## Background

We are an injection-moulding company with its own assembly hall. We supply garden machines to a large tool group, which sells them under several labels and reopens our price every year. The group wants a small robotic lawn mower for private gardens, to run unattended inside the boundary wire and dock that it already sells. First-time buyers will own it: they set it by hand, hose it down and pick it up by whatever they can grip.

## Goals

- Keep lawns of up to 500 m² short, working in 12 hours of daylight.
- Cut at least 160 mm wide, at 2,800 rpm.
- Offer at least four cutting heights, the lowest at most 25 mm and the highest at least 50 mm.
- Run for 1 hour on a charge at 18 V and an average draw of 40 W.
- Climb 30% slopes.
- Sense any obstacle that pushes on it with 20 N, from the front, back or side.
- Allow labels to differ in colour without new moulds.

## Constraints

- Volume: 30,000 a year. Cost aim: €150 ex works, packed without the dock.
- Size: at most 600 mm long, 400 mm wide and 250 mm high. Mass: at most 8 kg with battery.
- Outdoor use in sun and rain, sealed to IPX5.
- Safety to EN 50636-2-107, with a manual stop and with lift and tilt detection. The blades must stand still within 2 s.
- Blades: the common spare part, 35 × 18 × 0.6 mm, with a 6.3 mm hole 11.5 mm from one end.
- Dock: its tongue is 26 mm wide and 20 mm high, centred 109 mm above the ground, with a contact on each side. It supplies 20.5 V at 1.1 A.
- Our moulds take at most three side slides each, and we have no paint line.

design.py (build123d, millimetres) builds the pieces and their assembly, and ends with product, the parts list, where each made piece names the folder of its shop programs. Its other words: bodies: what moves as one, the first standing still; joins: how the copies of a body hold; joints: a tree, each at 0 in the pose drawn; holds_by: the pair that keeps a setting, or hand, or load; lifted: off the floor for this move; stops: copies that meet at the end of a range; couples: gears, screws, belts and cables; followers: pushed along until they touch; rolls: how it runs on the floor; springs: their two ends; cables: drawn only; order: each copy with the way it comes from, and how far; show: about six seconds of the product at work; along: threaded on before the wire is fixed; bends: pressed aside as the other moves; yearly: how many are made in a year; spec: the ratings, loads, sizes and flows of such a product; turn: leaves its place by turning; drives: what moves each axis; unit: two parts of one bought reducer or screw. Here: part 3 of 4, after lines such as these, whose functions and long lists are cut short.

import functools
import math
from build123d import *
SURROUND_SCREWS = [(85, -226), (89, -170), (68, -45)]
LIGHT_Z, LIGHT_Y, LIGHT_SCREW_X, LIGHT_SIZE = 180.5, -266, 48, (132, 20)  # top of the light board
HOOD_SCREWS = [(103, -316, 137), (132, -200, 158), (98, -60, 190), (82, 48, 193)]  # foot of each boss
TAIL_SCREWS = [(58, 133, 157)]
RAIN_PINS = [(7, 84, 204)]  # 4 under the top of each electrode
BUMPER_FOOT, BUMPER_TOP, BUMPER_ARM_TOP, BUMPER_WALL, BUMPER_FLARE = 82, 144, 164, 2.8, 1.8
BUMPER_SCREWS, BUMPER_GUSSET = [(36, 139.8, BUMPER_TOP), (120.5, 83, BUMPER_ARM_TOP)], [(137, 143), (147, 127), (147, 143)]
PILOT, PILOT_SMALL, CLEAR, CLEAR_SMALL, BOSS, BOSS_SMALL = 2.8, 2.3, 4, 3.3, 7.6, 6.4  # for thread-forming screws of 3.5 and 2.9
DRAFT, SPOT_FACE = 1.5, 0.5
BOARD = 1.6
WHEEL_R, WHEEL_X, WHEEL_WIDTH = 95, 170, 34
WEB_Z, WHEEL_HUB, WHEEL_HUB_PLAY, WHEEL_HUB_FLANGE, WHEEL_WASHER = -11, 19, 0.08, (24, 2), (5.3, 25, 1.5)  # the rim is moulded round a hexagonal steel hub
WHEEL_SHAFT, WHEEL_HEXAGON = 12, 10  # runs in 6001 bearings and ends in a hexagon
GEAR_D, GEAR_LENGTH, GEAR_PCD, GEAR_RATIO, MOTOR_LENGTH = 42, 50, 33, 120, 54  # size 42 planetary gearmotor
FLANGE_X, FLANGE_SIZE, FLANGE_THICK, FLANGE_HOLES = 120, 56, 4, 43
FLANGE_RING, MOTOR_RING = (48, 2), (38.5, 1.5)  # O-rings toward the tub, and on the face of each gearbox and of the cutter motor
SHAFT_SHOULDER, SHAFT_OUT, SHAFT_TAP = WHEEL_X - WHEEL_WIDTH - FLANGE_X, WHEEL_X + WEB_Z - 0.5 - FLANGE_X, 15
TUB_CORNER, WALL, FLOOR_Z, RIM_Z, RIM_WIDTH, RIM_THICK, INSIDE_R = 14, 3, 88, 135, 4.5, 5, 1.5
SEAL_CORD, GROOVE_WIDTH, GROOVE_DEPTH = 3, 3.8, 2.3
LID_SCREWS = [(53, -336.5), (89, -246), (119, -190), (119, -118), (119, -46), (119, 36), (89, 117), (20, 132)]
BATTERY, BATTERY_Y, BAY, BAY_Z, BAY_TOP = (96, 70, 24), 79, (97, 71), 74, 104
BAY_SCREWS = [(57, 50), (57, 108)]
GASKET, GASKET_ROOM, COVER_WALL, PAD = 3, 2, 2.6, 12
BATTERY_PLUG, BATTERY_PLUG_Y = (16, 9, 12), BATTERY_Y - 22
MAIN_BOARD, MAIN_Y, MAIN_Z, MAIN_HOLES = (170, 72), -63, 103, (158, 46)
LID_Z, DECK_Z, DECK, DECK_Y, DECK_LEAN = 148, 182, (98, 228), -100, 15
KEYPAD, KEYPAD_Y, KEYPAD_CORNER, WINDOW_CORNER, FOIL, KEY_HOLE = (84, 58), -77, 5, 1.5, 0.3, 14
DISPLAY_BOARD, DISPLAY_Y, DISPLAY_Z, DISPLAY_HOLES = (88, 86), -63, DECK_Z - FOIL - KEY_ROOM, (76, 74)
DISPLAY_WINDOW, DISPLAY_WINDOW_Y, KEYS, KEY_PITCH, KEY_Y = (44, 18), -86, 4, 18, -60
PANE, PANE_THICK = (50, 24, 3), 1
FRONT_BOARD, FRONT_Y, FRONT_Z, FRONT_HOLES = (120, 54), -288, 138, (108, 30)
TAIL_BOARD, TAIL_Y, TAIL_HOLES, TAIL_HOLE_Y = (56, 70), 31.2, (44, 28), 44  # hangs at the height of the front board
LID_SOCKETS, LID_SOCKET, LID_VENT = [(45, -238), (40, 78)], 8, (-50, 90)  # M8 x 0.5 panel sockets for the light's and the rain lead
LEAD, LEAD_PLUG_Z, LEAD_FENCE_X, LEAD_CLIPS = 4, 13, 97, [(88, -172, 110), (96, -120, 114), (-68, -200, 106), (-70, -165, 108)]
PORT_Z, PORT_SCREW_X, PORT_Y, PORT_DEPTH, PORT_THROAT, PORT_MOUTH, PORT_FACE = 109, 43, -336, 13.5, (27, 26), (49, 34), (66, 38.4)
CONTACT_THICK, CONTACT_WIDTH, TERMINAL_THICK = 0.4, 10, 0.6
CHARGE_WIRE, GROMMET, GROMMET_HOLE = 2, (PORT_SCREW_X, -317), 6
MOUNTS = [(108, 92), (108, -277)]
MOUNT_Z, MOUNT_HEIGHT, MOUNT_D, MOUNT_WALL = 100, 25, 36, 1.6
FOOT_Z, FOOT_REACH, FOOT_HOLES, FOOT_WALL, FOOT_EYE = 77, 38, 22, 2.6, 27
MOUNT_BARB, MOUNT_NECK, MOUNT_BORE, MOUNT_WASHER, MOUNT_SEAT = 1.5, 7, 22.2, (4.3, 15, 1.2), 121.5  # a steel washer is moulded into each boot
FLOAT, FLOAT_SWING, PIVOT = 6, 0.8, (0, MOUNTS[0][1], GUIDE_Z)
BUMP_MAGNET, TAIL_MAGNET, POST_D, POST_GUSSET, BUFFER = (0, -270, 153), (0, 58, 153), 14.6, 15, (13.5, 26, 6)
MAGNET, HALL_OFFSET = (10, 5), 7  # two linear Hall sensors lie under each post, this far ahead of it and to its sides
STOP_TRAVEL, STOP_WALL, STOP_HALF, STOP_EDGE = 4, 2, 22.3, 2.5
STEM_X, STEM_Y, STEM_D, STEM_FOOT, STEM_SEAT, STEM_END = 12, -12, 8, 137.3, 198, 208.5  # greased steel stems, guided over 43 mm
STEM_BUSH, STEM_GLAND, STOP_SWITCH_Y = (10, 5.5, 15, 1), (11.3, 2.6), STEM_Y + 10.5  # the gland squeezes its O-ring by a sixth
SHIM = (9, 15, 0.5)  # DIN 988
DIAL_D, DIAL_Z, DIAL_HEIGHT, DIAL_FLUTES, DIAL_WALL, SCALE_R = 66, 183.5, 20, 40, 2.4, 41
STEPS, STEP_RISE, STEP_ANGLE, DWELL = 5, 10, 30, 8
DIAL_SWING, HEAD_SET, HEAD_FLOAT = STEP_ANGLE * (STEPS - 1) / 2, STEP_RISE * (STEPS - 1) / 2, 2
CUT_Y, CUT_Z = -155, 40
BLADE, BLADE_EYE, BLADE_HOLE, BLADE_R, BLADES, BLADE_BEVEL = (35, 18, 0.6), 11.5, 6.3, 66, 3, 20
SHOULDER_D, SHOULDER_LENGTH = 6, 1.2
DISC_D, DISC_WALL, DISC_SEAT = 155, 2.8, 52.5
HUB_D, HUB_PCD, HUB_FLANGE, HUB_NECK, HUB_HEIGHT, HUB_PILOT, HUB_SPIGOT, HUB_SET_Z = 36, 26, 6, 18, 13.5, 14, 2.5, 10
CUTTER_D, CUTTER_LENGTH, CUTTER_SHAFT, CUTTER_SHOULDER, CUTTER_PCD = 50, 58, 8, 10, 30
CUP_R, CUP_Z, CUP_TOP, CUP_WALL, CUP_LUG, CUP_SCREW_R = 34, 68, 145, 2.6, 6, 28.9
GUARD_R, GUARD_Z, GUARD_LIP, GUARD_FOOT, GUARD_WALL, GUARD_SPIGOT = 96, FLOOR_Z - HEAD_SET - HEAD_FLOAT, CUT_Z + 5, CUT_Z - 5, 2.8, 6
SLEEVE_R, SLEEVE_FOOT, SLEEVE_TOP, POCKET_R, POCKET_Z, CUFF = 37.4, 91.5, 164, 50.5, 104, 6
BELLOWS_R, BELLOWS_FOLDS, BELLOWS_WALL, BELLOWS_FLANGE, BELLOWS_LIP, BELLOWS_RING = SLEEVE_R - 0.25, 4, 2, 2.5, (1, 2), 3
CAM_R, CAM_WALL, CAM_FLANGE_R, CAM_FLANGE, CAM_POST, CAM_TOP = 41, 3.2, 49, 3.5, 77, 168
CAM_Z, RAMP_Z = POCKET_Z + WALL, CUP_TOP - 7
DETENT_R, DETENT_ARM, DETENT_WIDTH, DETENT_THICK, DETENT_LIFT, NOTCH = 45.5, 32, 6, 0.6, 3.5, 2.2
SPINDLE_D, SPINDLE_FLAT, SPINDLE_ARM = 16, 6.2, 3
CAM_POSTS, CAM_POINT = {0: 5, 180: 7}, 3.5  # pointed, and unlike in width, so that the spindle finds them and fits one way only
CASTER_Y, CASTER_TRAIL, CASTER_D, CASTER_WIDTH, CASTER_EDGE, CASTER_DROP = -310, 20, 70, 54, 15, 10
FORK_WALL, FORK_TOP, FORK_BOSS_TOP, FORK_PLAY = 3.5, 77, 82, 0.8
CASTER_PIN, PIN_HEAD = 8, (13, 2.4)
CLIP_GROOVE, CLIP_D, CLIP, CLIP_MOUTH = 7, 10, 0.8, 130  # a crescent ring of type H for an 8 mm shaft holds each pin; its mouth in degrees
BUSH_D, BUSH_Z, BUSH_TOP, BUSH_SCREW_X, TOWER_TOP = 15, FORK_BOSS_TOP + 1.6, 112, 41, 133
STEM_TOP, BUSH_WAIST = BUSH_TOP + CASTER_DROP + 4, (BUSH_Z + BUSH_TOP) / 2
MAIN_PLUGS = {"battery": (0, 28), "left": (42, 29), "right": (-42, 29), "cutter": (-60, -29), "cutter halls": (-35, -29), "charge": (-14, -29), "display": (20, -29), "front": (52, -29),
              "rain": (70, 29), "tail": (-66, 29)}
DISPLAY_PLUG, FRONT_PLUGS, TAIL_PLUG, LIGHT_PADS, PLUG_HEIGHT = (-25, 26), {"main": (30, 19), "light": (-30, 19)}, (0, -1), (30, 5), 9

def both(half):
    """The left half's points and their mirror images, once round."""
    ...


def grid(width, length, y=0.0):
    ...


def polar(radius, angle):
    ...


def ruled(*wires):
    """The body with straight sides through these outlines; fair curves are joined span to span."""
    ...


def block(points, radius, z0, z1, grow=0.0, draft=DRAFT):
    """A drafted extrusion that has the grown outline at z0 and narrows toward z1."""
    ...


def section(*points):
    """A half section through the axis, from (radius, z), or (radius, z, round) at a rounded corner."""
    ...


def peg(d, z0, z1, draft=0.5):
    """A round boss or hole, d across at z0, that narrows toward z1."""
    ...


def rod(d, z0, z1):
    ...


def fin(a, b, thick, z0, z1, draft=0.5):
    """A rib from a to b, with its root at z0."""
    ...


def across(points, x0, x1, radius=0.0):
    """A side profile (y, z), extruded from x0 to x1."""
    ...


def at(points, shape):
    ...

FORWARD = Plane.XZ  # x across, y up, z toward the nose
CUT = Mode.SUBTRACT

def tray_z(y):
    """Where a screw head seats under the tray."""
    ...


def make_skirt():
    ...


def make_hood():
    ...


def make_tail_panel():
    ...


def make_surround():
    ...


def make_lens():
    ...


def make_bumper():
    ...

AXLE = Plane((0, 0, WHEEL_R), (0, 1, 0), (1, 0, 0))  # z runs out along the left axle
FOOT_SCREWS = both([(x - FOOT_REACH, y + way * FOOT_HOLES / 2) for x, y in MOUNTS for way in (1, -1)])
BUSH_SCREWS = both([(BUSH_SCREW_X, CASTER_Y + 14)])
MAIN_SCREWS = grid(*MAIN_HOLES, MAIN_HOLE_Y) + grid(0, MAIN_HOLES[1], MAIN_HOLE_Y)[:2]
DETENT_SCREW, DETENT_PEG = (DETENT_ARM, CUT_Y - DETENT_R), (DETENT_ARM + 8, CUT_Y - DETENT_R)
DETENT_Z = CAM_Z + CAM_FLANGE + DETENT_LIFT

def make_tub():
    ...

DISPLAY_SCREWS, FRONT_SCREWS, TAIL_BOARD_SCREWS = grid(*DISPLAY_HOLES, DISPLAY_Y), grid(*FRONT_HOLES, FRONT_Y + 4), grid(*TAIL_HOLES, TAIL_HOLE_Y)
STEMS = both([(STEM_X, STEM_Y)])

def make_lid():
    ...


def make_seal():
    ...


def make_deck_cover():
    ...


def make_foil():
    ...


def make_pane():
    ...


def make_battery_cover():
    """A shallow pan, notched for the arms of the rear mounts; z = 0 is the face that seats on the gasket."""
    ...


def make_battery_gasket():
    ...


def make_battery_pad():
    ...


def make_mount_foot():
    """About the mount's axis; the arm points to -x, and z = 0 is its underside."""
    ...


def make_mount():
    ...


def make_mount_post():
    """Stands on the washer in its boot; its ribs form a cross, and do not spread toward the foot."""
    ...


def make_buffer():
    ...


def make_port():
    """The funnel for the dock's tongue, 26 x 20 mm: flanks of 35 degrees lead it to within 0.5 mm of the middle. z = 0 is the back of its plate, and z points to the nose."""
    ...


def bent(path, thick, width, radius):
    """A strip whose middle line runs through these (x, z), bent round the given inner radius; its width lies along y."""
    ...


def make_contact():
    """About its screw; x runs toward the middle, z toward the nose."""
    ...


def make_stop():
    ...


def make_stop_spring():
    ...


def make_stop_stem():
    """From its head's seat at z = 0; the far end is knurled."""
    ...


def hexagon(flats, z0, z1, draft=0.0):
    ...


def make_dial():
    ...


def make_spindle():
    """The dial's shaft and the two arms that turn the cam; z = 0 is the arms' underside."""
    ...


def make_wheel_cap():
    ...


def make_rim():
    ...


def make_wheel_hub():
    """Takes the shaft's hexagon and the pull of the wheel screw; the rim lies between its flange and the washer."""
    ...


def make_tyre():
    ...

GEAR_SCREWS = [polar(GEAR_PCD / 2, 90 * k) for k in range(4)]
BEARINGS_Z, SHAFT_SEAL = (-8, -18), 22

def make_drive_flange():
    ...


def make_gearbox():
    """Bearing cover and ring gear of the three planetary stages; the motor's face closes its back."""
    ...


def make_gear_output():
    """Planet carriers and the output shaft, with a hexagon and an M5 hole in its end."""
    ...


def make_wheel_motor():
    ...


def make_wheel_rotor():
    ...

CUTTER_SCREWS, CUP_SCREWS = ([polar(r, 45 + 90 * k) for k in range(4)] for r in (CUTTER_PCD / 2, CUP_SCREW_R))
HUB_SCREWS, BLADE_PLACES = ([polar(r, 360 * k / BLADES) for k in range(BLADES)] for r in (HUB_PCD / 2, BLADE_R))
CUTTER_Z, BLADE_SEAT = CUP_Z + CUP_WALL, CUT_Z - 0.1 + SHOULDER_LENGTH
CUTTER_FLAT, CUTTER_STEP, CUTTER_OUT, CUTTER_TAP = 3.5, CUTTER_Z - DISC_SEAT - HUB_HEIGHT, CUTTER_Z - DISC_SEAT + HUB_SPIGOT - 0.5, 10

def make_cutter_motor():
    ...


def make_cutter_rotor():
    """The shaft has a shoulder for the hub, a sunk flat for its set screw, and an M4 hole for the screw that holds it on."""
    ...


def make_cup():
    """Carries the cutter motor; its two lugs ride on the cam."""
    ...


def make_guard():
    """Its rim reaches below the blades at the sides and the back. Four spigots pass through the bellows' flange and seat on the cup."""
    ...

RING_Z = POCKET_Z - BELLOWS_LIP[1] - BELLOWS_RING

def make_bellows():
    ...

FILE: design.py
def make_bellows_ring():
    """Squeezes the cuff onto the sleeve; its rim stands clear of the folds, so that a tube can push both home. z = 0 is its underside."""
    bore, r = BELLOWS_R + BELLOWS_WALL - 0.15, POCKET_R - 0.8
    with BuildPart() as ring_:
        revolve(section((bore + 0.6, 0), (r - 0.1, 0), (r, BELLOWS_RING), (bore, BELLOWS_RING), (bore, 1)), Axis.Z)
    return ring_.part


def make_cam():
    """A drum whose top edge climbs twice over five steps; two posts take the spindle's arms."""
    radial = lambda angle, z, tilt=0: Pos(0, 0, z) * Rot(Z=angle) * Rot(X=tilt) * section((CAM_R - 8, 0), (CAM_R + 6, 0), (CAM_R + 6, CAM_TOP + 8 - z), (CAM_R - 8, CAM_TOP + 8 - z)).outer_wire()
    steps = [(k * STEP_ANGLE - DIAL_SWING + way * DWELL / 2, RAMP_Z - HEAD_SET + k * STEP_RISE) for k in range(STEPS) for way in (-1, 1)]
    edge = [(CAM_POST + 7 - 180, steps[0][1], 1), *steps[1:-1], (CAM_POST - 7, steps[-1][1], -1)]
    tip = CAM_TOP + SPINDLE_ARM + CAM_POINT
    with BuildPart() as cam:
        revolve(section((SLEEVE_R + 0.35, CAM_Z), (CAM_FLANGE_R, CAM_Z), (CAM_FLANGE_R - 0.1, CAM_Z + CAM_FLANGE), (CAM_R + 0.3, CAM_Z + CAM_FLANGE, 0.6), (CAM_R - 0.45, tip),
                        (CAM_R - CAM_WALL + 0.6, tip)), Axis.Z)
        for turn, width in CAM_POSTS.items():
            add(Rot(Z=turn) * ruled(*(radial(*point) for point in edge)), mode=CUT)
            flank = [(width / 2, CAM_TOP), (8, CAM_TOP), (8, tip), (0.5, tip), (width / 2, CAM_TOP + SPINDLE_ARM)]
            add([Rot(Z=turn + CAM_POST) * across([(way * y, z) for y, z in flank], CAM_R - 8, CAM_R + 6) for way in (1, -1)], mode=CUT)
        # a notch for each step, and the tab that meets the stops
        notch = Solid.extrude(Face(Wire.make_polygon([(CAM_R + 1, y, CAM_Z + CAM_FLANGE + z) for y, z in ((-NOTCH - 1, 1), (0, -NOTCH), (NOTCH + 1, 1))])), (9, 0, 0))
        add([Rot(Z=-90 + k * STEP_ANGLE - DIAL_SWING) * notch for k in range(STEPS)], mode=CUT)
        add(block([polar(CAM_FLANGE_R - 2, 95), polar(CAM_FLANGE_R - 2, 85), polar(CAM_FLANGE_R + 4, 85), polar(CAM_FLANGE_R + 4, 95)], 0, CAM_Z, CAM_Z + CAM_FLANGE))
    return cam.part


DETENT_RADIUS, DETENT_LEG, DETENT_NOSE = 4 * DETENT_THICK, 3.6, DETENT_THICK / math.sqrt(2) - DETENT_LIFT - NOTCH
DETENT_PATH = [(-13, DETENT_THICK / 2), (7, DETENT_THICK / 2), (DETENT_ARM - DETENT_LEG, DETENT_NOSE + DETENT_LEG), (DETENT_ARM, DETENT_NOSE), (DETENT_ARM + DETENT_LEG, DETENT_NOSE + DETENT_LEG)]


def make_detent():
    """A leaf about its screw, with a nose that drops into the cam's notches."""
    with BuildPart() as detent:
        add(bent(DETENT_PATH, DETENT_THICK, DETENT_WIDTH, DETENT_RADIUS))
        add([rod(CLEAR_SMALL, -1, 1), Pos(DETENT_SCREW[0] - DETENT_PEG[0], 0) * rod(2.6, -1, 1)], mode=CUT)
    return detent.part


def make_hub():
    """z = 0 is the face that the disc seats on."""
    with BuildPart() as hub:
        revolve(section((CUTTER_SHAFT / 2, -HUB_SPIGOT), (HUB_PILOT / 2 - 0.5, -HUB_SPIGOT), (HUB_PILOT / 2, 0.5 - HUB_SPIGOT), (HUB_PILOT / 2, 0), (HUB_D / 2, 0), (HUB_D / 2, HUB_FLANGE), (HUB_NECK / 2, HUB_FLANGE),
                        (HUB_NECK / 2, HUB_HEIGHT - 0.5), (HUB_NECK / 2 - 0.5, HUB_HEIGHT), (CUTTER_SHAFT / 2, HUB_HEIGHT)), Axis.Z)
        add(at(HUB_SCREWS, rod(4, 0, HUB_FLANGE)), mode=CUT)
        add(Pos(0, 0, HUB_SET_Z) * Rot(Y=-90) * rod(4, 0, HUB_NECK), mode=CUT)
    return hub.part


def make_disc():
    """Its top falls to an open edge, and sheds water and clippings."""
    r, low = DISC_D / 2, BLADE_SEAT + 1
    with BuildPart() as disc:
        revolve(section((HUB_PILOT / 2 + 0.05, DISC_SEAT - DISC_WALL), (HUB_PILOT / 2 + 0.1, DISC_SEAT), (21, DISC_SEAT), (50, low + DISC_WALL + 0.4), (r, low + DISC_WALL),
                        (r - 0.05, low), (49.5, low), (20.5, DISC_SEAT - DISC_WALL)), Axis.Z)
        add(at(BLADE_PLACES, peg(11, low + 1, BLADE_SEAT, 5)) + at(BLADE_PLACES, peg(11, low + 1, BLADE_SEAT + 11.2, 1)))
        add(at(BLADE_PLACES, rod(5, BLADE_SEAT, BLADE_SEAT + 9)) + at(HUB_SCREWS, rod(4.4, DISC_SEAT - DISC_WALL - 1, DISC_SEAT)), mode=CUT)
    return disc.part


def make_blade():
    """About its pivot; both long edges are ground."""
    length, width, thick = BLADE
    run = thick / math.tan(math.radians(BLADE_BEVEL))
    with BuildPart() as blade:
        with BuildSketch(Plane.YZ.offset(-BLADE_EYE)):
            Polygon((-width / 2, 0), (width / 2, 0), (width / 2 - run, thick), (run - width / 2, thick), align=None)
        extrude(amount=length)
        Cylinder(BLADE_HOLE / 2, 4, mode=CUT)
    return blade.part


BLADE_HEAD, BLADE_THREAD, BLADE_RELIEF, BLADE_SLOT = (10, 2.6), 7.5, (3, 1), (1.2, 1.4)


def make_blade_screw():
    """An M4 shoulder screw, fitted with thread lock; z = 0 is the shoulder's seat, and the thread points up."""
    under = -SHOULDER_LENGTH - BLADE_HEAD[1]
    with BuildPart() as screw:
        revolve(section((0, BLADE_THREAD), (2, BLADE_THREAD), (2, BLADE_RELIEF[1]), (BLADE_RELIEF[0] / 2, BLADE_RELIEF[1]), (BLADE_RELIEF[0] / 2, 0), (SHOULDER_D / 2, 0), (SHOULDER_D / 2, -SHOULDER_LENGTH), (BLADE_HEAD[0] / 2, -SHOULDER_LENGTH),
                        (BLADE_HEAD[0] / 2, under + 0.8), (BLADE_HEAD[0] / 2 - 1.2, under), (0, under)), Axis.Z)
        with Locations((0, 0, under)):
            Box(12, BLADE_SLOT[0], 2 * BLADE_SLOT[1], mode=CUT)
    return screw.part


# ---------------------------------------------------------------- caster
FORK_IN = CASTER_WIDTH / 2 + FORK_PLAY
FORK_OUT = FORK_IN + FORK_WALL + 1.2
AXLE_LENGTH = 2 * FORK_OUT + 4
BRIDGE_Z = FORK_TOP - FORK_WALL
STEM_Z = BRIDGE_Z - 2
FORK_SIDE = [(-15, FORK_TOP), (-15, FORK_TOP - 4.5), (CASTER_TRAIL - 8, CASTER_D / 2 - 9), (CASTER_TRAIL + 8, CASTER_D / 2 - 9), (CASTER_TRAIL + 11, CASTER_D / 2 + 4), (CASTER_TRAIL + 2, FORK_TOP)]


def make_caster_half():
    """Half of the barrel wheel, from the seam at z = 0; two pins and two sockets locate the halves and make the shear joints of their ultrasonic weld."""
    r, w, wall = CASTER_D / 2, CASTER_WIDTH / 2, 2.8
    with BuildPart() as half:
        add(peg(CASTER_D, 0, w - 1, 2))
        fillet(half.edges().group_by(Axis.Z)[-1], CASTER_EDGE)
        with BuildPart(mode=CUT) as room:
            add(peg(CASTER_D - 2 * wall, 0, w - 1 - wall, 2))
            fillet(room.edges().group_by(Axis.Z)[-1], CASTER_EDGE - wall)
        # hub, posts and pins
        add([peg(CASTER_PIN + 5.4, 0, w - 2, -0.5), peg(CASTER_PIN + 6, w - 2, w, 5)])
        add([Rot(Z=90 * k) * Pos(16, 0) * peg(7 if k % 2 else 4.4, 0, w - 2, -0.5) for k in range(4)] + at(both([(16, 0)]), peg(3.45, 0, -4.4, 0.6) + peg(3.36, -4.4, -5, 30)))
        add([peg(CASTER_PIN + 0.2, w, 0, -0.5), *at([(0, 16), (0, -16)], peg(3.4, 0, w - wall - 1, 0.6))], mode=CUT)
    return half.part


def make_fork():
    """About the stem's axis; the wheel trails toward +y."""
    axle = CASTER_D / 2
    with BuildPart() as fork:
        add(across(FORK_SIDE, -FORK_OUT - 1, FORK_OUT + 1, 2))
        add(block(grid(2 * FORK_OUT, 120), 0, axle - 10, FORK_TOP, draft=0.6), mode=Mode.INTERSECT)
        add(block(grid(2 * FORK_IN, 120), 0, axle - 10, BRIDGE_Z, 0.6, 0.6), mode=CUT)
        fillet([e for e in fork.edges().filter_by(Axis.Y) if abs(e.center().Z - BRIDGE_Z) < 0.01], 1.5)
        add([peg(CASTER_PIN + 8, FORK_TOP - 1, FORK_BOSS_TOP, 2), peg(CASTER_PIN + 6.4, BRIDGE_Z + 1, STEM_Z, 2)])
        add([fin((2 - FORK_OUT, y), (FORK_OUT - 2, y), 2.4, FORK_TOP - 1, FORK_BOSS_TOP - 1, 1) for y in (-5, 5, 16)] + [fin((0, 6), (0, 16), 2.4, FORK_TOP - 1, FORK_BOSS_TOP - 1, 1)])
        add([rod(CASTER_PIN - 0.13, STEM_Z - 1, FORK_BOSS_TOP), Pos(0, CASTER_TRAIL, axle) * Rot(Y=90) * rod(CASTER_PIN + 0.2, -FORK_OUT - 1, FORK_OUT + 1)], mode=CUT)
    return fork.part


def pin_profile(length):
    r, head = CASTER_PIN / 2 - 0.02, PIN_HEAD[0] / 2
    return [(0, -PIN_HEAD[1]), (head - 0.4, -PIN_HEAD[1]), (head, 0.4 - PIN_HEAD[1]), (head, 0), (r, 0), (r, length - 0.6), (r - 0.6, length), (0, length)]


def headed_pin(length, groove):
    """A pin from its head's seat at z = 0, with a groove for a crescent ring."""
    with BuildPart() as pin:
        revolve(section(*pin_profile(length)), Axis.Z)
        revolve(section((CLIP_GROOVE / 2, groove), (CASTER_PIN, groove), (CASTER_PIN, groove + CLIP + 0.05), (CLIP_GROOVE / 2, groove + CLIP + 0.05)), Axis.Z, mode=CUT)
    return pin.part


def make_caster_stem():
    return headed_pin(STEM_TOP - STEM_Z, BUSH_TOP + CASTER_DROP - STEM_Z)


def make_caster_axle():
    return headed_pin(AXLE_LENGTH, 2 * FORK_OUT)


def make_caster_bush():
    """About the stem's axis; its flange is screwed under the tub."""
    holes = [(x, y - CASTER_Y) for x, y in BUSH_SCREWS]
    with BuildPart() as bush:
        add(block(both([(14, -12), (BUSH_SCREW_X + 6, 8), (BUSH_SCREW_X + 6, 20)]), 4, FLOOR_Z, FLOOR_Z - WALL))
        add([peg(BUSH_D, FLOOR_Z, BUSH_TOP, 0.7), peg(BUSH_D, FLOOR_Z - 1, BUSH_Z, 2)])
        add([*(peg(CASTER_PIN + 0.2, BUSH_WAIST, z, -0.6) for z in (BUSH_Z, BUSH_TOP)), *at(holes, rod(CLEAR, FLOOR_Z - WALL, FLOOR_Z))], mode=CUT)
    return bush.part


# ---------------------------------------------------------------- boards
def board(size, holes):
    with BuildPart() as plate:
        with BuildSketch():
            RectangleRounded(*size, 2)
            with Locations(*holes):
                Circle(1.6, mode=CUT)
        extrude(amount=BOARD)
    return plate.part


MAIN_BOARD_HOLES = [(x, y - MAIN_Y) for x, y in MAIN_SCREWS]
DISPLAY_BOARD_HOLES = grid(*DISPLAY_HOLES)
FRONT_BOARD_HOLES = [(x, y - FRONT_Y) for x, y in FRONT_SCREWS]
TAIL_BOARD_HOLES = [(x, y - TAIL_Y) for x, y in TAIL_BOARD_SCREWS]
LIGHT_BOARD_HOLES = both([(LIGHT_SCREW_X, 0)])


def make_main_board():
    return board(MAIN_BOARD, MAIN_BOARD_HOLES)


def make_display_board():
    return board(DISPLAY_BOARD, DISPLAY_BOARD_HOLES)


def make_front_board():
    return board(FRONT_BOARD, FRONT_BOARD_HOLES)


def make_tail_board():
    return board(TAIL_BOARD, TAIL_BOARD_HOLES)


def make_light_board():
    return board(LIGHT_SIZE, LIGHT_BOARD_HOLES)


# ---------------------------------------------------------------- bought parts
def turned(*points):
    with BuildPart() as part:
        revolve(section(*points), Axis.Z)
    return part.part


def pan_screw(d, length, head, high, point):
    """Pan head with a cross recess; point is the length of a thread-forming tip."""
    with BuildPart() as screw:
        revolve(section((0, -length), (0.1 * d if point else 0.39 * d, -length), (d / 2, -length + (point or 0.12 * d)), (d / 2, 0), (head / 2, 0), (head / 2, 0.5 * high), (0.33 * head, high), (0, high)), Axis.Z)
        for turn in (0, 90):
            with Locations(Pos(0, 0, high) * Rot(Z=turn)):
                Box(0.5 * head, 0.2 * d, high, mode=CUT)
    return screw.part


def make_ring(bore, outside, high):
    return turned((bore / 2, 0), (outside / 2, 0), (outside / 2, high), (bore / 2, high))


def make_o_ring(bore, cord):
    with BuildPart() as o_ring:
        Torus((bore + cord) / 2, cord / 2)
    return o_ring.part


def make_disc_magnet(d, high):
    return turned((0, 0), (d / 2, 0), (d / 2, high), (0, high))


def make_clip():
    with BuildPart() as clip:
        with BuildSketch():
            Circle(CLIP_D / 2)
            Circle(CLIP_GROOVE / 2, mode=CUT)
            Polygon((0, 0), *(polar(CLIP_D, way * CLIP_MOUTH / 2) for way in (-1, 0, 1)), align=None, mode=CUT)
        extrude(amount=CLIP)
    return clip.part


def make_grommet():
    """For a wall from z = 0 down."""
    r, wire = GROMMET_HOLE / 2, CHARGE_WIRE / 2
    return turned((wire, 2), (r + 1.5, 2), (r + 1.5, 0), (r + 0.4, 0), (r + 0.4, -WALL), (r + 1.2, -WALL), (r, -WALL - 2), (wire + 1, -WALL - 5), (wire, -WALL - 5))


TERMINAL_END, TERMINAL_BARREL = 14, (3.6, 2)  # from the screw to the wire; the barrel's diameter, and how far it lies behind the ring's face


def make_ring_terminal():
    """Its face is at z = 0, and its barrel points to -y."""
    with BuildPart() as terminal:
        add([rod(BOSS - 0.4, 0, -TERMINAL_THICK), block(grid(3, 6, -4), 0, 0, -TERMINAL_THICK, draft=0)])
        add(Pos(0, 0, -TERMINAL_BARREL[1]) * Rot(X=90) * rod(TERMINAL_BARREL[0], 5.5, TERMINAL_END))
        add(rod(3.7, 0, -TERMINAL_THICK), mode=CUT)
    return terminal.part


def make_flanged_bush():
    """z = 0 is the outer face of its flange."""
    outside, length, flange, thick = STEM_BUSH
    return turned((STEM_D / 2 + 0.04, 0), (flange / 2, 0), (flange / 2, thick), (outside / 2, thick), (outside / 2, length), (STEM_D / 2 + 0.04, length))


def make_tube_plug():
    """z = 0 is the seat of its head."""
    r = MOUNT_BORE / 2
    return turned((0, -2), (r + 3.5, -2), (r + 3.9, 0), (r + 0.3, 0), (r + 0.3, 8), (r - 1, 10), (r - 2.4, 10), (r - 2.4, 0), (0, 0))


def make_lead_socket():
    """For a wall from z = 0 down; an O-ring lies under its flange."""
    r = LID_SOCKET / 2
    return turned((0, -9), (r, -9), (r, 1.15), (r + 1.9, 1.15), (r + 1.9, 0), (r + 3, 0), (r + 3, 3), (r, 3), (r, 10), (0, 10))


def make_lead_plug():
    with BuildPart() as plug:
        add([rod(LID_SOCKET + 3, 3, LEAD_PLUG_Z + 4), Pos(0, 0, LEAD_PLUG_Z) * Rot(Y=90) * peg(7.5, 0, 14, 2)])
        add(rod(LID_SOCKET, 3, 10), mode=CUT)
    return plug.part


def make_socket_nut():
    with BuildPart() as nut:
        add(hexagon(13, 0, 4) & turned((0, 0), (6.5, 0), (7.5, 0.8), (7.5, 3.2), (6.5, 4), (0, 4)))
        add(rod(LID_SOCKET, 0, 4), mode=CUT)
    return nut.part


def make_battery_plug():
    with BuildPart() as plug:
        Box(*BATTERY_PLUG, align=(Align.CENTER, Align.CENTER, Align.MIN))
        fillet(plug.edges().filter_by(Axis.Z), 1)
    return plug.part


def make_battery():
    """Five 18650 cells side by side under their protection board, in a shrink sleeve."""
    with BuildPart() as battery:
        with BuildSketch(Plane.XZ):
            with GridLocations(19.2, 1, 5, 1):
                Circle(9.61)
            with Locations((0, 0)):
                Rectangle(4 * 19.2, 12)
            with Locations((0, (BATTERY[2] - 9.6) / 2)):
                RectangleRounded(BATTERY[0] - 12, BATTERY[2] - 9.6, 1.5)
        extrude(amount=BATTERY[1] / 2, both=True)
    return battery.part


# ---------------------------------------------------------------- places
DOWN = Rot(X=180)
SIDES = [Location(AXLE), Rot(Z=180) * Location(AXLE)]  # left, right
HEAD, CASTER = Pos(0, CUT_Y), Pos(0, CASTER_Y)
CASTER_AXLE = Pos(0, CASTER_Y + CASTER_TRAIL, CASTER_D / 2) * Rot(Y=90)
PORT = Pos(0, PORT_Y, PORT_Z) * Location(FORWARD)
COVER_Z, STOP_MAGNET_Z, RAIN_FOOT = BAY_Z - GASKET_ROOM, STEM_FOOT - PIN_HEAD[1] - MAGNET[1], RAIN_PINS[0][2] - 12
MOUNT_PLACES = [Pos(x, y) * Rot(Z=180 * (x < 0)) for x, y in both(MOUNTS)]
BLADE_PIVOTS = [HEAD * Rot(Z=360 * k / BLADES) * Pos(BLADE_R, 0) for k in range(BLADES)]


def on_sides(x, points=((0, 0),), turn=Location()):
    return [side * Pos(*p, x) * turn for side in SIDES for p in points]


def from_above(points, z):
    return [Pos(x, y, z) for x, y in points]


def from_below(points, z):
    return [Pos(x, y, z) * DOWN for x, y in points]


if __name__ == "__main__":
    long_screw, short_screw, board_screw = pan_screw(3.5, 13, 6.6, 2.9, 2.8), pan_screw(3.5, 9.5, 6.6, 2.9, 2.8), pan_screw(2.9, 9.5, 5.5, 2.41, 2.32)
    motor_screw, gear_screw, disc_screw, wheel_screw = pan_screw(3, 8, 5.6, 2.4, 0), pan_screw(3, 10, 5.6, 2.4, 0), pan_screw(4, 8, 8, 3.1, 0), pan_screw(5, 14, 9.5, 3.7, 0)
    rim, tyre, cap, flange, gearbox, output = make_rim(), make_tyre(), make_wheel_cap(), make_drive_flange(), make_gearbox(), make_gear_output()
    motor, rotor, foot, mount, contact, half = make_wheel_motor(), make_wheel_rotor(), make_mount_foot(), make_mount(), make_contact(), make_caster_half()
    inner_ring, outer_ring, shaft_seal, flange_ring = make_ring(12, 17.1, 8), make_ring(17.1, 28, 8), make_ring(WHEEL_SHAFT, SHAFT_SEAL, 7), make_o_ring(*FLANGE_RING)
    motor_ring, stem_ring, gear_washer, shim = make_o_ring(*MOTOR_RING), make_o_ring(STEM_D, 2), make_ring(3.2, 7, 0.5), make_ring(*SHIM)
    lead_socket, lead_plug, socket_nut, post, post_screw = make_lead_socket(), make_lead_plug(), make_socket_nut(), make_mount_post(), pan_screw(3.5, 38, 6.6, 2.9, 2.8)
    blade, blade_screw, insert, clip = make_blade(), make_blade_screw(), turned((2, 0), (2, -8), (2.5, -8), (2.5, 0)), make_clip()
    wheel_washer, mount_washer, small_ring, magnet = make_ring(*WHEEL_WASHER), make_ring(*MOUNT_WASHER), make_o_ring(8, 1.5), make_disc_magnet(*MAGNET)
    spring, stem, stem_bush, wheel_hub, buffer, tube_plug = make_stop_spring(), make_stop_stem(), make_flanged_bush(), make_wheel_hub(), make_buffer(), make_tube_plug()
    electrode, pin_socket, terminal, grommet = make_disc_magnet(3, 16), turned((0, -5), (2, -5), (2.2, 5), (1.5, 5), (1.5, 0), (0, 0)), make_ring_terminal(), make_grommet()
    assembly = Compound(children=[
        Location() * make_tub(),  # Tub-1
        Location() * make_lid(),  # Lid-1
        Pos(0, 0, RIM_Z - GROOVE_DEPTH / 2) * make_seal(),  # Lid seal-1
        *[place * long_screw for place in from_above(both(LID_SCREWS), RIM_Z + WALL)],  # Lid screw
        Location() * make_deck_cover(),  # Deck cover-1
        Pos(0, KEYPAD_Y, DECK_Z - FOIL) * make_foil(),  # Keypad foil-1
        Pos(0, DISPLAY_WINDOW_Y, DECK_Z - FOIL - PANE_THICK) * make_pane(),  # Display window-1
        Pos(*LID_VENT, LID_Z) * make_disc_magnet(14, 0.6),  # Vent membrane-1
        *[place * grommet for place in from_below(both([GROMMET]), FLOOR_Z)],  # Grommet
        *[place * lead_socket for place in from_above(LID_SOCKETS, LID_Z)],  # Lead socket
        *[place * small_ring for place in from_above(LID_SOCKETS, LID_Z + 0.575)],  # Socket O ring
        *[place * socket_nut for place in from_below(LID_SOCKETS, LID_Z - WALL)],  # Socket nut
        *[place * lead_plug for place in from_above(LID_SOCKETS, LID_Z)],  # Lead plug
        Pos(0, MAIN_Y, MAIN_Z) * make_main_board(),  # Main board-1
        Pos(0, DISPLAY_Y, DISPLAY_Z - BOARD) * make_display_board(),  # Display board-1
        Pos(0, FRONT_Y, FRONT_Z) * Rot(Y=180) * make_front_board(),  # Sensor board-1
        Pos(0, TAIL_Y, FRONT_Z) * Rot(Y=180) * make_tail_board(),  # Tail board-1
        Pos(0, LIGHT_Y, LIGHT_Z - BOARD) * make_light_board(),  # Light board-1
        *[place * board_screw for place in from_above(MAIN_SCREWS, MAIN_Z + BOARD)],  # Main board screw
        *[place * board_screw for place in from_below(DISPLAY_SCREWS, DISPLAY_Z - BOARD) + from_below(FRONT_SCREWS + TAIL_BOARD_SCREWS, FRONT_Z - BOARD)],  # Lid board screw
        *[place * board_screw for place in from_below(both([(LIGHT_SCREW_X, LIGHT_Y)]), LIGHT_Z - BOARD)],  # Light board screw
        Pos(0, BATTERY_Y, BAY_TOP - BATTERY[2] + 9.6) * make_battery(),  # Battery-1
        Pos(0, BATTERY_PLUG_Y, BAY_TOP) * make_battery_plug(),  # Battery plug-1
        Pos(0, BATTERY_Y, COVER_Z) * make_battery_pad(),  # Battery pad-1
        Pos(0, BATTERY_Y, COVER_Z) * make_battery_gasket(),  # Battery gasket-1
        Pos(0, BATTERY_Y, COVER_Z) * make_battery_cover(),  # Battery cover-1
        *[place * long_screw for place in from_below(both(BAY_SCREWS), COVER_Z - COVER_WALL)],  # Battery screw
        PORT * Pos(0, 0, CONTACT_THICK) * make_port(),  # Charging socket-1
        *[PORT * Rot(Z=turn) * Pos(-PORT_SCREW_X, 0) * contact for turn in (0, 180)],  # Charging contact
        *[PORT * place * terminal for place in from_above(both([(PORT_SCREW_X, 0)]), 0)],  # Ring terminal
        *[PORT * place * short_screw for place in from_above(both([(PORT_SCREW_X, 0)]), CONTACT_THICK + 2.5 - SPOT_FACE)],  # Socket screw
        *[place * flange for place in on_sides(FLANGE_X)],  # Drive flange
        *[place * flange_ring for place in on_sides(FLANGE_X + 0.75)],  # Flange O ring
        *[place * motor_ring for place in on_sides(FLANGE_X + 0.56)],  # Gearbox O ring
        *[place * shaft_seal for place in on_sides(FLANGE_X + 2)],  # Shaft seal
        *[place * long_screw for place in on_sides(FLANGE_X + FLANGE_THICK, grid(FLANGE_HOLES, FLANGE_HOLES))],  # Flange screw
        *[place * gear_washer for place in on_sides(FLANGE_X + FLANGE_THICK, GEAR_SCREWS)],  # Gearbox sealing washer
        *[place * gear_screw for place in on_sides(FLANGE_X + FLANGE_THICK + 0.5, GEAR_SCREWS)],  # Gearbox screw
        *[place * gearbox for place in on_sides(FLANGE_X)],  # Gearbox
        *[place * output for place in on_sides(FLANGE_X)],  # Gearbox output
        *[place * motor for place in on_sides(FLANGE_X - GEAR_LENGTH)],  # Wheel motor
        *[place * rotor for place in on_sides(FLANGE_X - GEAR_LENGTH)],  # Wheel rotor
        *[side * Pos(0, 0, FLANGE_X + z) * outer_ring for side in SIDES for z in BEARINGS_Z],  # Bearing outer ring
        *[side * Pos(0, 0, FLANGE_X + z) * inner_ring for side in SIDES for z in BEARINGS_Z],  # Bearing inner ring
        *[place * rim for place in on_sides(WHEEL_X)],  # Wheel rim
        *[place * wheel_hub for place in on_sides(WHEEL_X)],  # Wheel hub
        *[place * tyre for place in on_sides(WHEEL_X)],  # Tyre
        *[place * cap for place in on_sides(WHEEL_X)],  # Wheel cap
        *[place * wheel_washer for place in on_sides(WHEEL_X + WEB_Z)],  # Wheel washer
        *[place * wheel_screw for place in on_sides(WHEEL_X + WEB_Z + WHEEL_WASHER[2])],  # Wheel screw
        HEAD * make_cam(),  # Height cam-1
        Pos(*DETENT_SCREW, DETENT_Z) * Rot(Z=180) * make_detent(),  # Detent spring-1
        Pos(*DETENT_SCREW, DETENT_Z + DETENT_THICK) * board_screw,  # Detent screw-1
        HEAD * Pos(0, 0, CAM_TOP) * Rot(Z=CAM_POST) * make_spindle(),  # Dial spindle-1
        HEAD * Pos(0, 0, DECK_Z + 4.7) * make_o_ring(15.6, 2),  # Spindle O ring-1
        HEAD * Pos(0, 0, DIAL_Z) * make_dial(),  # Height dial-1
        HEAD * Pos(0, 0, DIAL_Z + 1.7) * make_ring(4.3, 9, 0.8),  # Dial sealing washer-1
        HEAD * Pos(0, 0, DIAL_Z + 1.7) * DOWN * long_screw,  # Dial screw-1
        HEAD * make_cup(),  # Motor cup-1
        HEAD * Pos(0, 0, CUTTER_Z) * DOWN * make_cutter_motor(),  # Cutter motor-1
        HEAD * Pos(0, 0, CUTTER_Z) * Rot(Y=180) * make_cutter_rotor(),  # Cutter rotor-1

        *[HEAD * place * motor_screw for place in from_below(CUTTER_SCREWS, CUP_Z)],  # Cutter motor screw
        HEAD * Pos(0, 0, CUTTER_Z - 0.56) * motor_ring,  # Cutter O ring-1
        HEAD * make_bellows(),  # Bellows-1
        HEAD * Pos(0, 0, RING_Z) * make_bellows_ring(),  # Bellows ring-1
        HEAD * make_guard(),  # Blade guard-1
        *[HEAD * place * long_screw for place in from_below(CUP_SCREWS, GUARD_Z - GUARD_WALL)],  # Guard screw
        HEAD * Pos(0, 0, DISC_SEAT) * make_hub(),  # Cutter hub-1
        HEAD * Pos(-CUTTER_FLAT - 5, 0, DISC_SEAT + HUB_SET_Z) * Rot(Y=-90) * turned((0, -5), (1.55, -5), (2, -4.5), (2, 0), (1.1, 0), (1.1, -2), (0, -2)),  # Hub set screw-1
        HEAD * Pos(0, 0, DISC_SEAT - HUB_SPIGOT - 1) * make_ring(4.3, 12, 1),  # Hub washer-1
        HEAD * Pos(0, 0, DISC_SEAT - HUB_SPIGOT - 1) * DOWN * disc_screw,  # Hub screw-1
        HEAD * make_disc(),  # Cutter disc-1
        *[HEAD * place * disc_screw for place in from_below(HUB_SCREWS, DISC_SEAT - DISC_WALL)],  # Disc screw
        *[pivot * Pos(0, 0, BLADE_SEAT) * DOWN * insert for pivot in BLADE_PIVOTS],  # Blade insert
        *[pivot * Pos(0, 0, CUT_Z) * blade for pivot in BLADE_PIVOTS],  # Blade
        *[pivot * Pos(0, 0, BLADE_SEAT) * blade_screw for pivot in BLADE_PIVOTS],  # Blade screw
        Location() * make_stop(),  # Stop button-1
        *[place * stem for place in from_above(STEMS, STEM_FOOT)],  # Stop stem
        *[place * magnet for place in from_above(STEMS, STOP_MAGNET_Z)],  # Stop magnet
        *[place * shim for place in from_above(STEMS, DECK_Z)],  # Spring shim
        *[place * spring for place in from_above(STEMS, DECK_Z + SHIM[2])],  # Stop spring
        *[place * stem_ring for place in from_above(STEMS, DECK_Z - STEM_GLAND[1] / 2)],  # Stem O ring
        *[place * stem_bush for place in from_above(STEMS, STEM_FOOT)],  # Stem bush
        CASTER * make_caster_bush(),  # Caster bush-1
        *[place * long_screw for place in from_below(BUSH_SCREWS, FLOOR_Z - WALL)],  # Bush screw
        CASTER * make_fork(),  # Caster fork-1
        CASTER * Pos(0, 0, STEM_Z) * make_caster_stem(),  # Caster stem-1
        CASTER * Pos(0, 0, FORK_BOSS_TOP) * make_ring(8.4, 16, 1.6),  # Thrust washer-1
        CASTER * Pos(0, 0, STEM_TOP) * make_disc_magnet(6, 3),  # Lift magnet-1
        CASTER_AXLE * Pos(0, 0, -FORK_OUT) * make_caster_axle(),  # Caster axle-1
        *[place * clip for place in (CASTER * Pos(0, 0, BUSH_TOP + CASTER_DROP), CASTER_AXLE * Pos(0, 0, FORK_OUT))],  # Caster clip
        *[CASTER_AXLE * turn * half for turn in (Location(), Rot(Z=90) * DOWN)],  # Caster half
        *[place * Pos(0, 0, FOOT_Z) * foot for place in MOUNT_PLACES],  # Mount foot
        *[place * long_screw for place in from_below(FOOT_SCREWS, FOOT_Z)],  # Foot screw
        *[place * Pos(0, 0, MOUNT_SEAT) * mount for place in MOUNT_PLACES],  # Shell mount
        *[place * mount_washer for place in from_below(both(MOUNTS), MOUNT_SEAT)],  # Mount washer
        *[place * post for place in MOUNT_PLACES],  # Mount post
        *[place * post_screw for place in from_below(both(MOUNTS), MOUNT_SEAT - MOUNT_WASHER[2])],  # Mount screw
        *[place * tube_plug for place in from_above(both(MOUNTS), MOUNT_Z - MOUNT_NECK)],  # Mount plug
        Location() * make_skirt(),  # Skirt-1
        Location() * make_hood(),  # Hood-1
        Location() * make_tail_panel(),  # Tail panel-1
        Location() * make_surround(),  # Surround-1
        Location() * make_lens(),  # Headlight lens-1
        Location() * make_bumper(),  # Rear bumper-1
        *[Pos(x, y, z - 2.4) * DOWN * short_screw for x, y, z in both(HOOD_SCREWS + TAIL_SCREWS)],  # Panel screw
        *[Pos(x, y, tray_z(y)) * DOWN * long_screw for x, y in both(SURROUND_SCREWS)],  # Surround screw
        *[Pos(x, y, z - BUMPER_WALL + SPOT_FACE) * DOWN * short_screw for x, y, z in both(BUMPER_SCREWS)],  # Bumper screw
        *[place * electrode for place in from_above([p[:2] for p in both(RAIN_PINS)], RAIN_FOOT)],  # Rain electrode
        *[place * pin_socket for place in from_above([p[:2] for p in both(RAIN_PINS)], RAIN_FOOT)],  # Rain terminal
        Pos(BUMP_MAGNET) * magnet,  # Bump magnet-1
        Pos(TAIL_MAGNET) * magnet,  # Tail magnet-1
        *[Pos(place) * buffer for place in (BUMP_MAGNET, TAIL_MAGNET)],  # Shell buffer
    ])


def copies(name, *numbers):
    """Copies of a piece: the first n, or from one number to another."""
    return [f"{name}-{k}" for k in range(numbers[0] if len(numbers) > 1 else 1, numbers[-1] + 1)]


def made(name, material, finish, **more):
    return {name: {"folder": name.lower().replace(" ", "_"), "material": material, "finish": finish, **more}}


def bought(what, *names, **more):
    return {name: {"bought": what, **more} for name in names}


def tapped(d, pitch, points, z0, z1, male=False):
    return [{"male": male, "d": d, "pitch": pitch, "from": [*p, z0], "to": [*p, z1]} for p in points]


def put(names, way=None, travel=40, **more):
    return {"put": [names] if isinstance(names, str) else names, **({"from": way, "travel": travel} if way else {}), **more}


def group(name, *steps):
    return {"group": name, "steps": list(steps)}


def lead(d, finish, *points):
    return {"d": d, "finish": finish, "through": [[body, list(point), list(way)] for body, point, way in points]}


def main_plug(name):
    x, y = MAIN_PLUGS[name]
    return "chassis", (x, MAIN_Y + y, MAIN_Z + BOARD + PLUG_HEIGHT), UNDER


def front_plug(name, way):
    x, y = FRONT_PLUGS[name]
    return "chassis", (-x, FRONT_Y + y, FRONT_Z - BOARD - PLUG_HEIGHT), way


def lid_plug(k):
    x, y = LID_SOCKETS[k]
    return "chassis", (x + 14, y, LID_Z + LEAD_PLUG_Z), RIGHT


def lid_socket(k):
    return "chassis", (*LID_SOCKETS[k], LID_Z - 9), UNDER


UP, UNDER, LEFT, RIGHT, AHEAD, BEHIND = [0, 0, 1], [0, 0, -1], [1, 0, 0], [-1, 0, 0], [0, -1, 0], [0, 1, 0]
BLACK, GREY, DARK, RED = "#1e1e21 plastic", "#6b6e78 plastic", "#3c3d45 plastic", "#e0231c plastic"
GEARMOTOR = "brushless motor 18 V 15 W, 4000 rpm, with Hall encoder and planetary gearbox 120:1, size 42"
CUTTER_MOTOR = "brushless motor, size 50, 18 V 50 W, 2800 rpm, Hall encoder, two 6000 bearings, shaft seal, and shouldered shaft with an M4 end hole"
PACK = "lithium-ion battery pack 18 V 2.5 Ah 45 Wh, 5 x 18650, with protection board, thermistor and latching plug"
CONNECTOR = "sealed M8 panel socket with angled snap-on plug, 2 poles, IP67"
HUB_THREADS = [*tapped(4, 0.7, HUB_SCREWS, 0, HUB_FLANGE), {"male": False, "d": 4, "pitch": 0.7, "from": [-HUB_NECK / 2, 0, HUB_SET_Z], "to": [-CUTTER_SHAFT / 2, 0, HUB_SET_Z]}]
HANDS = ((1, "left", LEFT, RIGHT), (2, "right", RIGHT, LEFT))

product = {
    "name": "Robotic lawn mower",
    "yearly": 30000,
    "pieces": {
        **made("Skirt", "ASA", BLACK), **made("Hood", "ASA", GREY), **made("Surround", "ASA", DARK), **made("Tail panel", "ASA", BLACK),
        **made("Rear bumper", "ASA", BLACK), **made("Headlight lens", "PC", "clear"),
        **made("Tub", "PP-GF30", BLACK), **made("Lid", "ASA", "#34353b plastic"), **made("Lid seal", "silicone", "light grey rubber"), **made("Keypad foil", "PET", "#55565f plastic", flexible=True),
        **made("Deck cover", "ASA", DARK), **made("Display window", "PC", "clear"), **made("Battery cover", "PP-GF30", BLACK), **made("Battery gasket", "foam", "black foam"), **made("Battery pad", "foam", "dark grey foam"),
        **made("Charging socket", "ASA", BLACK), **made("Charging contact", "phosphor bronze", "nickel", flexible=True),
        **made("Mount foot", "PP-GF30", BLACK), **made("Shell mount", "rubber EPDM", "black rubber"), **made("Mount post", "PA6-GF30", BLACK), **made("Shell buffer", "rubber EPDM", "black rubber"),
        **made("Drive flange", "PA6-GF30", BLACK), **made("Wheel hub", "sintered stainless steel", "stainless steel"), **made("Wheel rim", "PP", BLACK),
        **made("Tyre", "TPE", "black rubber"), **made("Wheel cap", "PP", BLACK),
        **made("Height cam", "acetal (POM)", "white plastic"), **made("Detent spring", "stainless spring steel 301", "stainless steel", flexible=True),
        **made("Dial spindle", "acetal (POM)", "white plastic"), **made("Height dial", "ASA", RED), **made("Stop button", "ASA", RED),
        **made("Stop spring", "stainless steel 304", "stainless steel"), **made("Stop stem", "stainless steel 304", "stainless steel"),
        **made("Motor cup", "PP-GF30", BLACK), **made("Bellows", "rubber EPDM", "black rubber"), **made("Bellows ring", "PP-GF30", BLACK), **made("Blade guard", "PP-GF30", BLACK),
        **made("Cutter hub", "aluminium 6061-T6", "aluminium", threads=HUB_THREADS), **made("Cutter disc", "PA6-GF30", BLACK),
        **made("Blade", "stainless steel 420", "stainless steel"), **made("Blade screw", "stainless steel 304", "stainless steel", threads=tapped(4, 0.7, [(0, 0)], BLADE_RELIEF[1], BLADE_THREAD, True)),
        **made("Caster fork", "PA6-GF30", BLACK), **made("Caster half", "PP", BLACK), **made("Caster bush", "acetal (POM)", BLACK),
        **made("Caster stem", "stainless steel 304", "stainless steel"), **made("Caster axle", "stainless steel 304", "stainless steel"),
        **made("Main board", "FR4", "green"), **made("Display board", "FR4", "green"), **made("Sensor board", "FR4", "green"), **made("Tail board", "FR4", "green"), **made("Light board", "FR4", "white"),
        **bought(GEARMOTOR, "Gearbox", finish="steel", material="steel", grams=240, threads=tapped(3, 0.5, GEAR_SCREWS, 0, -8)),
        **bought(GEARMOTOR, "Gearbox output", finish="steel", material="steel", grams=130, threads=tapped(5, 0.8, [(0, 0)], SHAFT_OUT, SHAFT_OUT - SHAFT_TAP)),
        **bought(GEARMOTOR, "Wheel motor", finish="blackened steel", material="steel", grams=260),
        **bought(GEARMOTOR, "Wheel rotor", finish="steel", material="steel", grams=80),
        **bought(CUTTER_MOTOR, "Cutter motor", finish="zinc steel", material="steel", grams=430, threads=tapped(3, 0.5, CUTTER_SCREWS, 0, -8)),
        **bought(CUTTER_MOTOR, "Cutter rotor", finish="steel", material="steel", grams=150, threads=tapped(4, 0.7, [(0, 0)], CUTTER_OUT, CUTTER_OUT - CUTTER_TAP)),
        **bought(PACK, "Battery", finish="blue plastic", material="PVC", grams=330), **bought(PACK, "Battery plug", finish="white plastic", material="PA6", grams=2),
        **bought(CONNECTOR, "Lead socket", finish="nickel", material="brass", grams=6, threads=tapped(LID_SOCKET, 0.5, [(0, 0)], 0, -9, True)),
        **bought(CONNECTOR, "Lead plug", finish="black plastic", material="PVC", grams=3), **bought("ISO4035 M8x0.5", "Socket nut"),
        **bought("flanged polymer plain bush, 8 x 10 x 5.5, flange 15 x 1", "Stem bush", finish="dark grey plastic", material="acetal (POM)", grams=0.3),
        **bought("ribbed round tube plug for a 22 mm bore, head 30", "Mount plug", finish="black plastic", material="LDPE", grams=2.5),
        **bought("tinned crimp ring terminal M3.5 with sealing heat-shrink sleeve, 0.5 mm2", "Ring terminal", finish="tin", material="copper", grams=0.6),
        **bought("tinned crimp socket contact for a 3 mm pin, with sealing heat-shrink sleeve", "Rain terminal", finish="tin", material="brass", grams=0.5),
        **bought("shim ring DIN 988, 9 x 15 x 0.5", "Spring shim", finish="stainless steel", material="stainless steel 304", grams=0.4),
        **bought("NYLON M3", "Gearbox sealing washer"), **bought("NYLON M4", "Dial sealing washer"),
        **bought("sealed ball bearing 6001-2RS, 12 x 28 x 8", "Bearing outer ring", finish="steel", material="steel", grams=15),
        **bought("sealed ball bearing 6001-2RS, 12 x 28 x 8", "Bearing inner ring", finish="steel", material="steel", grams=7),
        **bought("rotary shaft seal 12 x 22 x 7", "Shaft seal", finish="black rubber", material="rubber NBR", grams=4),
        **bought("ORING 48x2", "Flange O ring"), **bought("ORING 38.5x1.5", "Gearbox O ring", "Cutter O ring"), **bought("ORING 15.6x2", "Spindle O ring"),
        **bought("ORING 8x2", "Stem O ring"), **bought("ORING 8x1.5", "Socket O ring"),
        **bought("sealing grommet with strain relief for a 2 mm wire, for a 6 mm hole in a 3 mm wall", "Grommet", finish="black rubber", material="rubber EPDM", grams=0.4),
        **bought("self-adhesive PTFE pressure vent, 14 mm", "Vent membrane", finish="white plastic", material="PET", grams=0.1),  # PTFE on a PET carrier ring
        **bought("MAGNET 6x3", "Lift magnet"), **bought("MAGNET 10x5", "Bump magnet", "Tail magnet", "Stop magnet"),
        **bought("ISO2338 3x16", "Rain electrode", finish="stainless steel"), **bought("INSERT M4x8", "Blade insert"),
        **bought("crescent retaining ring, type H, for an 8 mm shaft, 7 x 10 x 0.8", "Caster clip", finish="stainless steel", material="stainless spring steel 301", grams=0.2, flexible=True),
        **bought("TAPPING 3.5x13", "Lid screw", "Battery screw", "Flange screw", "Dial screw", "Guard screw", "Bush screw", "Foot screw", "Surround screw"), **bought("TAPPING 3.5x38", "Mount screw"),
        **bought("TAPPING 3.5x9.5", "Socket screw", "Panel screw", "Bumper screw"),
        **bought("TAPPING 2.9x9.5", "Main board screw", "Lid board screw", "Light board screw", "Detent screw"),
        **bought("ISO7045 M3x10 thread lock", "Gearbox screw"), **bought("ISO7045 M3x8 thread lock", "Cutter motor screw"), **bought("ISO7045 M4x8 thread lock", "Disc screw", "Hub screw"),
        **bought("ISO7045 M5x14 thread lock", "Wheel screw"), **bought("ISO4026 M4x5 thread lock", "Hub set screw"),
        **bought("ISO7089 M8", "Thrust washer"), **bought("large washer ISO 7093, 4.3 x 12 x 1", "Hub washer", finish="zinc steel", material="steel", grams=0.8),
        **bought("mudguard washer 5.3 x 25 x 1.5", "Wheel washer", finish="zinc steel", material="steel", grams=5.5), **bought("mudguard washer 4.3 x 15 x 1.2", "Mount washer", finish="zinc steel", material="steel", grams=1.5),
    },
    "bodies": {
        "chassis": ["Tub-1"],
        "shell": ["Skirt-1", "Hood-1", "Tail panel-1", "Surround-1", "Headlight lens-1", "Rear bumper-1", "Light board-1", "Bump magnet-1", "Tail magnet-1", *copies("Light board screw", 2), *copies("Panel screw", 10),
                  *copies("Surround screw", 6), *copies("Bumper screw", 4), *copies("Rain electrode", 2), *copies("Rain terminal", 2), *copies("Shell buffer", 2), *copies("Mount washer", 4), *copies("Mount post", 4),
                  *copies("Mount screw", 4)],
        **{f"{hand} wheel": [*(f"{name}-{k}" for name in ("Wheel hub", "Wheel rim", "Tyre", "Wheel cap", "Wheel washer", "Wheel screw", "Gearbox output")), *copies("Bearing inner ring", 2 * k - 1, 2 * k)] for k, hand, _, _ in HANDS},
        **{f"{hand} rotor": [f"Wheel rotor-{k}"] for k, hand, _, _ in HANDS},
        "dial": ["Height dial-1", "Dial spindle-1", "Dial sealing washer-1", "Dial screw-1", "Height cam-1"],
        "head": ["Motor cup-1", "Cutter motor-1", "Cutter O ring-1", "Blade guard-1", *copies("Cutter motor screw", 4), *copies("Guard screw", 4)],
        "cutter": ["Cutter rotor-1", "Cutter hub-1", "Hub set screw-1", "Hub washer-1", "Hub screw-1", "Cutter disc-1", *copies("Disc screw", 3), *copies("Blade insert", 3), *copies("Blade screw", 3)],
        **{f"blade {k}": [f"Blade-{k}"] for k in (1, 2, 3)},
        "stop": ["Stop button-1", *copies("Stop stem", 2), *copies("Stop magnet", 2)],
        "caster": ["Caster fork-1", "Caster stem-1", "Thrust washer-1", "Lift magnet-1", "Caster axle-1", *copies("Caster clip", 2)],
        "caster wheel": copies("Caster half", 2),
    },
    "joins": [
        ["Deck cover-1", "Lid-1", "glue"], ["Keypad foil-1", "Lid-1", "glue"], ["Display window-1", "Lid-1", "glue"], ["Vent membrane-1", "Lid-1", "glue"], ["Battery pad-1", "Battery-1", "glue"], ["Headlight lens-1", "Surround-1", "glue"],
        # each magnet is glued in the way round that its Hall sensor needs, and a lost one stops the mower
        *([f"Stop magnet-{k}", f"Stop stem-{k}", "glue"] for k in (1, 2)), ["Bump magnet-1", "Skirt-1", "glue"], ["Tail magnet-1", "Skirt-1", "glue"], ["Lift magnet-1", "Caster stem-1", "glue"],
        ["Caster stem-1", "Caster fork-1", "press"], ["Caster half-1", "Caster half-2", "weld"], ["Bellows-1", "Tub-1", "press"], ["Bellows ring-1", "Bellows-1", "press"],
        *(join for k in (1, 2) for join in ([f"Rain electrode-{k}", "Skirt-1", "glue"], [f"Rain terminal-{k}", f"Rain electrode-{k}", "press"], [f"Shell buffer-{k}", "Skirt-1", "press"],
                                            [f"Stop stem-{k}", "Stop button-1", "press"], [f"Stem bush-{k}", "Lid-1", "press"])),
        *([f"Blade insert-{k}", "Cutter disc-1", "press"] for k in (1, 2, 3)),
        *([f"Wheel rim-{k}", f"Wheel hub-{k}", "overmould"] for k in (1, 2)), *([f"Tyre-{k}", f"Wheel rim-{k}", "overmould"] for k in (1, 2)), *([f"Wheel cap-{k}", f"Wheel rim-{k}", "snap"] for k in (1, 2)),
        *([f"Shaft seal-{k}", f"Drive flange-{k}", "press"] for k in (1, 2)),
        *([f"Bearing outer ring-{k}", f"Gearbox-{(k + 1) // 2}", "press"] for k in range(1, 5)), *([f"Bearing inner ring-{k}", f"Gearbox output-{(k + 1) // 2}", "press"] for k in range(1, 5)),
        # a plug in each mount's neck keeps its barb from slipping back through the foot; its other end goes with the shell, by the washer that is moulded into it
        *(join for k in range(1, 5) for join in ([f"Shell mount-{k}", f"Mount foot-{k}", "snap"], [f"Mount plug-{k}", f"Shell mount-{k}", "press"])),
    ],
    "joints": [
        *({"name": f"{hand} wheel", "type": "hinge", "on": "chassis", "moves": f"{hand} wheel", "at": [out[0] * FLANGE_X, 0, WHEEL_R], "axis": LEFT} for _, hand, out, _ in HANDS),
        *({"name": f"{hand} rotor", "type": "hinge", "on": "chassis", "moves": f"{hand} rotor", "at": [out[0] * (FLANGE_X - GEAR_LENGTH), 0, WHEEL_R], "axis": LEFT} for _, hand, out, _ in HANDS),
        {"name": "height dial", "type": "hinge", "on": "chassis", "moves": "dial", "at": [0, CUT_Y, DECK_Z], "axis": UNDER, "range": [-DIAL_SWING, DIAL_SWING], "holds_by": ["Detent spring-1", "Height cam-1"]},
        # the sleeve's lands and slots are greased with silicone grease, which the bellows keeps clean, so that a hump under the guard's rim lifts the head
        {"name": "head lift", "type": "slide", "on": "chassis", "moves": "head", "at": [0, CUT_Y, CAM_Z], "axis": UP, "range": [-HEAD_SET, HEAD_SET + HEAD_FLOAT]},
        {"name": "cutter", "type": "hinge", "on": "head", "moves": "cutter", "at": [0, CUT_Y, CUTTER_Z], "axis": UP},
        *({"name": f"blade {k}", "type": "hinge", "on": "cutter", "moves": f"blade {k}", "at": [x, CUT_Y + y, CUT_Z], "axis": UP} for k, (x, y) in enumerate(BLADE_PLACES, 1)),
        {"name": "caster", "type": "turn-slide", "on": "chassis", "moves": "caster", "at": [0, CASTER_Y, BUSH_Z], "axis": UP, "range": {"slide": [-CASTER_DROP, 0], "turn": [-180, 180]}, "holds_by": "load", "lifted": True},
        {"name": "caster wheel", "type": "hinge", "on": "caster", "moves": "caster wheel", "at": [0, CASTER_Y + CASTER_TRAIL, CASTER_D / 2], "axis": LEFT},
        {"name": "stop button", "type": "slide", "on": "chassis", "moves": "stop", "at": [0, STEM_Y, DECK_Z], "axis": UNDER, "range": [0, STOP_TRAVEL]},
        # the shell stands on four rubber mounts, which centre it; its two rear posts run in the lid's slots, so it slides fore and aft and swings about the point between them
        {"name": "shell float", "type": "turn-slide", "on": "chassis", "moves": "shell", "at": list(PIVOT), "axis": BEHIND, "about": UP,
         "range": {"slide": [-FLOAT, FLOAT], "turn": [-FLOAT_SWING, FLOAT_SWING]}},
    ],
    "stops": [{"joint": "height dial", "at": way * DIAL_SWING, "between": ["Height cam-1", "Tub-1"]} for way in (1, -1)]
             + [{"joint": "shell float.slide", "at": way * FLOAT, "between": ["Shell buffer-2", "Lid-1"]} for way in (1, -1)]
             + [{"joint": "caster.slide", "at": drop, "between": [name, "Caster bush-1"]} for drop, name in ((-CASTER_DROP, "Caster clip-1"), (0, "Thrust washer-1"))]
             + [{"joint": "stop button", "at": 0, "between": ["Stop stem-1", "Stem bush-1"]}, {"joint": "stop button", "at": STOP_TRAVEL, "between": ["Stop button-1", "Deck cover-1"]}],
    "couples": [{"follows": f"{hand} rotor", "drive": f"{hand} wheel", "ratio": GEAR_RATIO, "between": [f"Wheel rotor-{k}", f"Gearbox output-{k}"], "unit": True} for k, hand, _, _ in HANDS],
    "followers": [{"joint": "head lift", "between": ["Motor cup-1", "Height cam-1"], "toward": -1}],
    "bends": [["Detent spring-1", "Height cam-1"]],
    "springs": [*({"copy": f"Stop spring-{k}", "from": ["chassis", [x, y, DECK_Z + SHIM[2]]], "to": ["stop", [x, y, STEM_SEAT]]} for k, (x, y) in enumerate(STEMS, 1)),
                *({"copy": f"Shell mount-{k}", "from": ["chassis", [x, y, MOUNT_Z]], "to": ["shell", [x, y, MOUNT_SEAT]]} for k, (x, y) in enumerate(both(MOUNTS), 1)),
                {"copy": "Bellows-1", "from": ["chassis", [0, CUT_Y, POCKET_Z]], "to": ["head", [0, CUT_Y, GUARD_Z]]}],
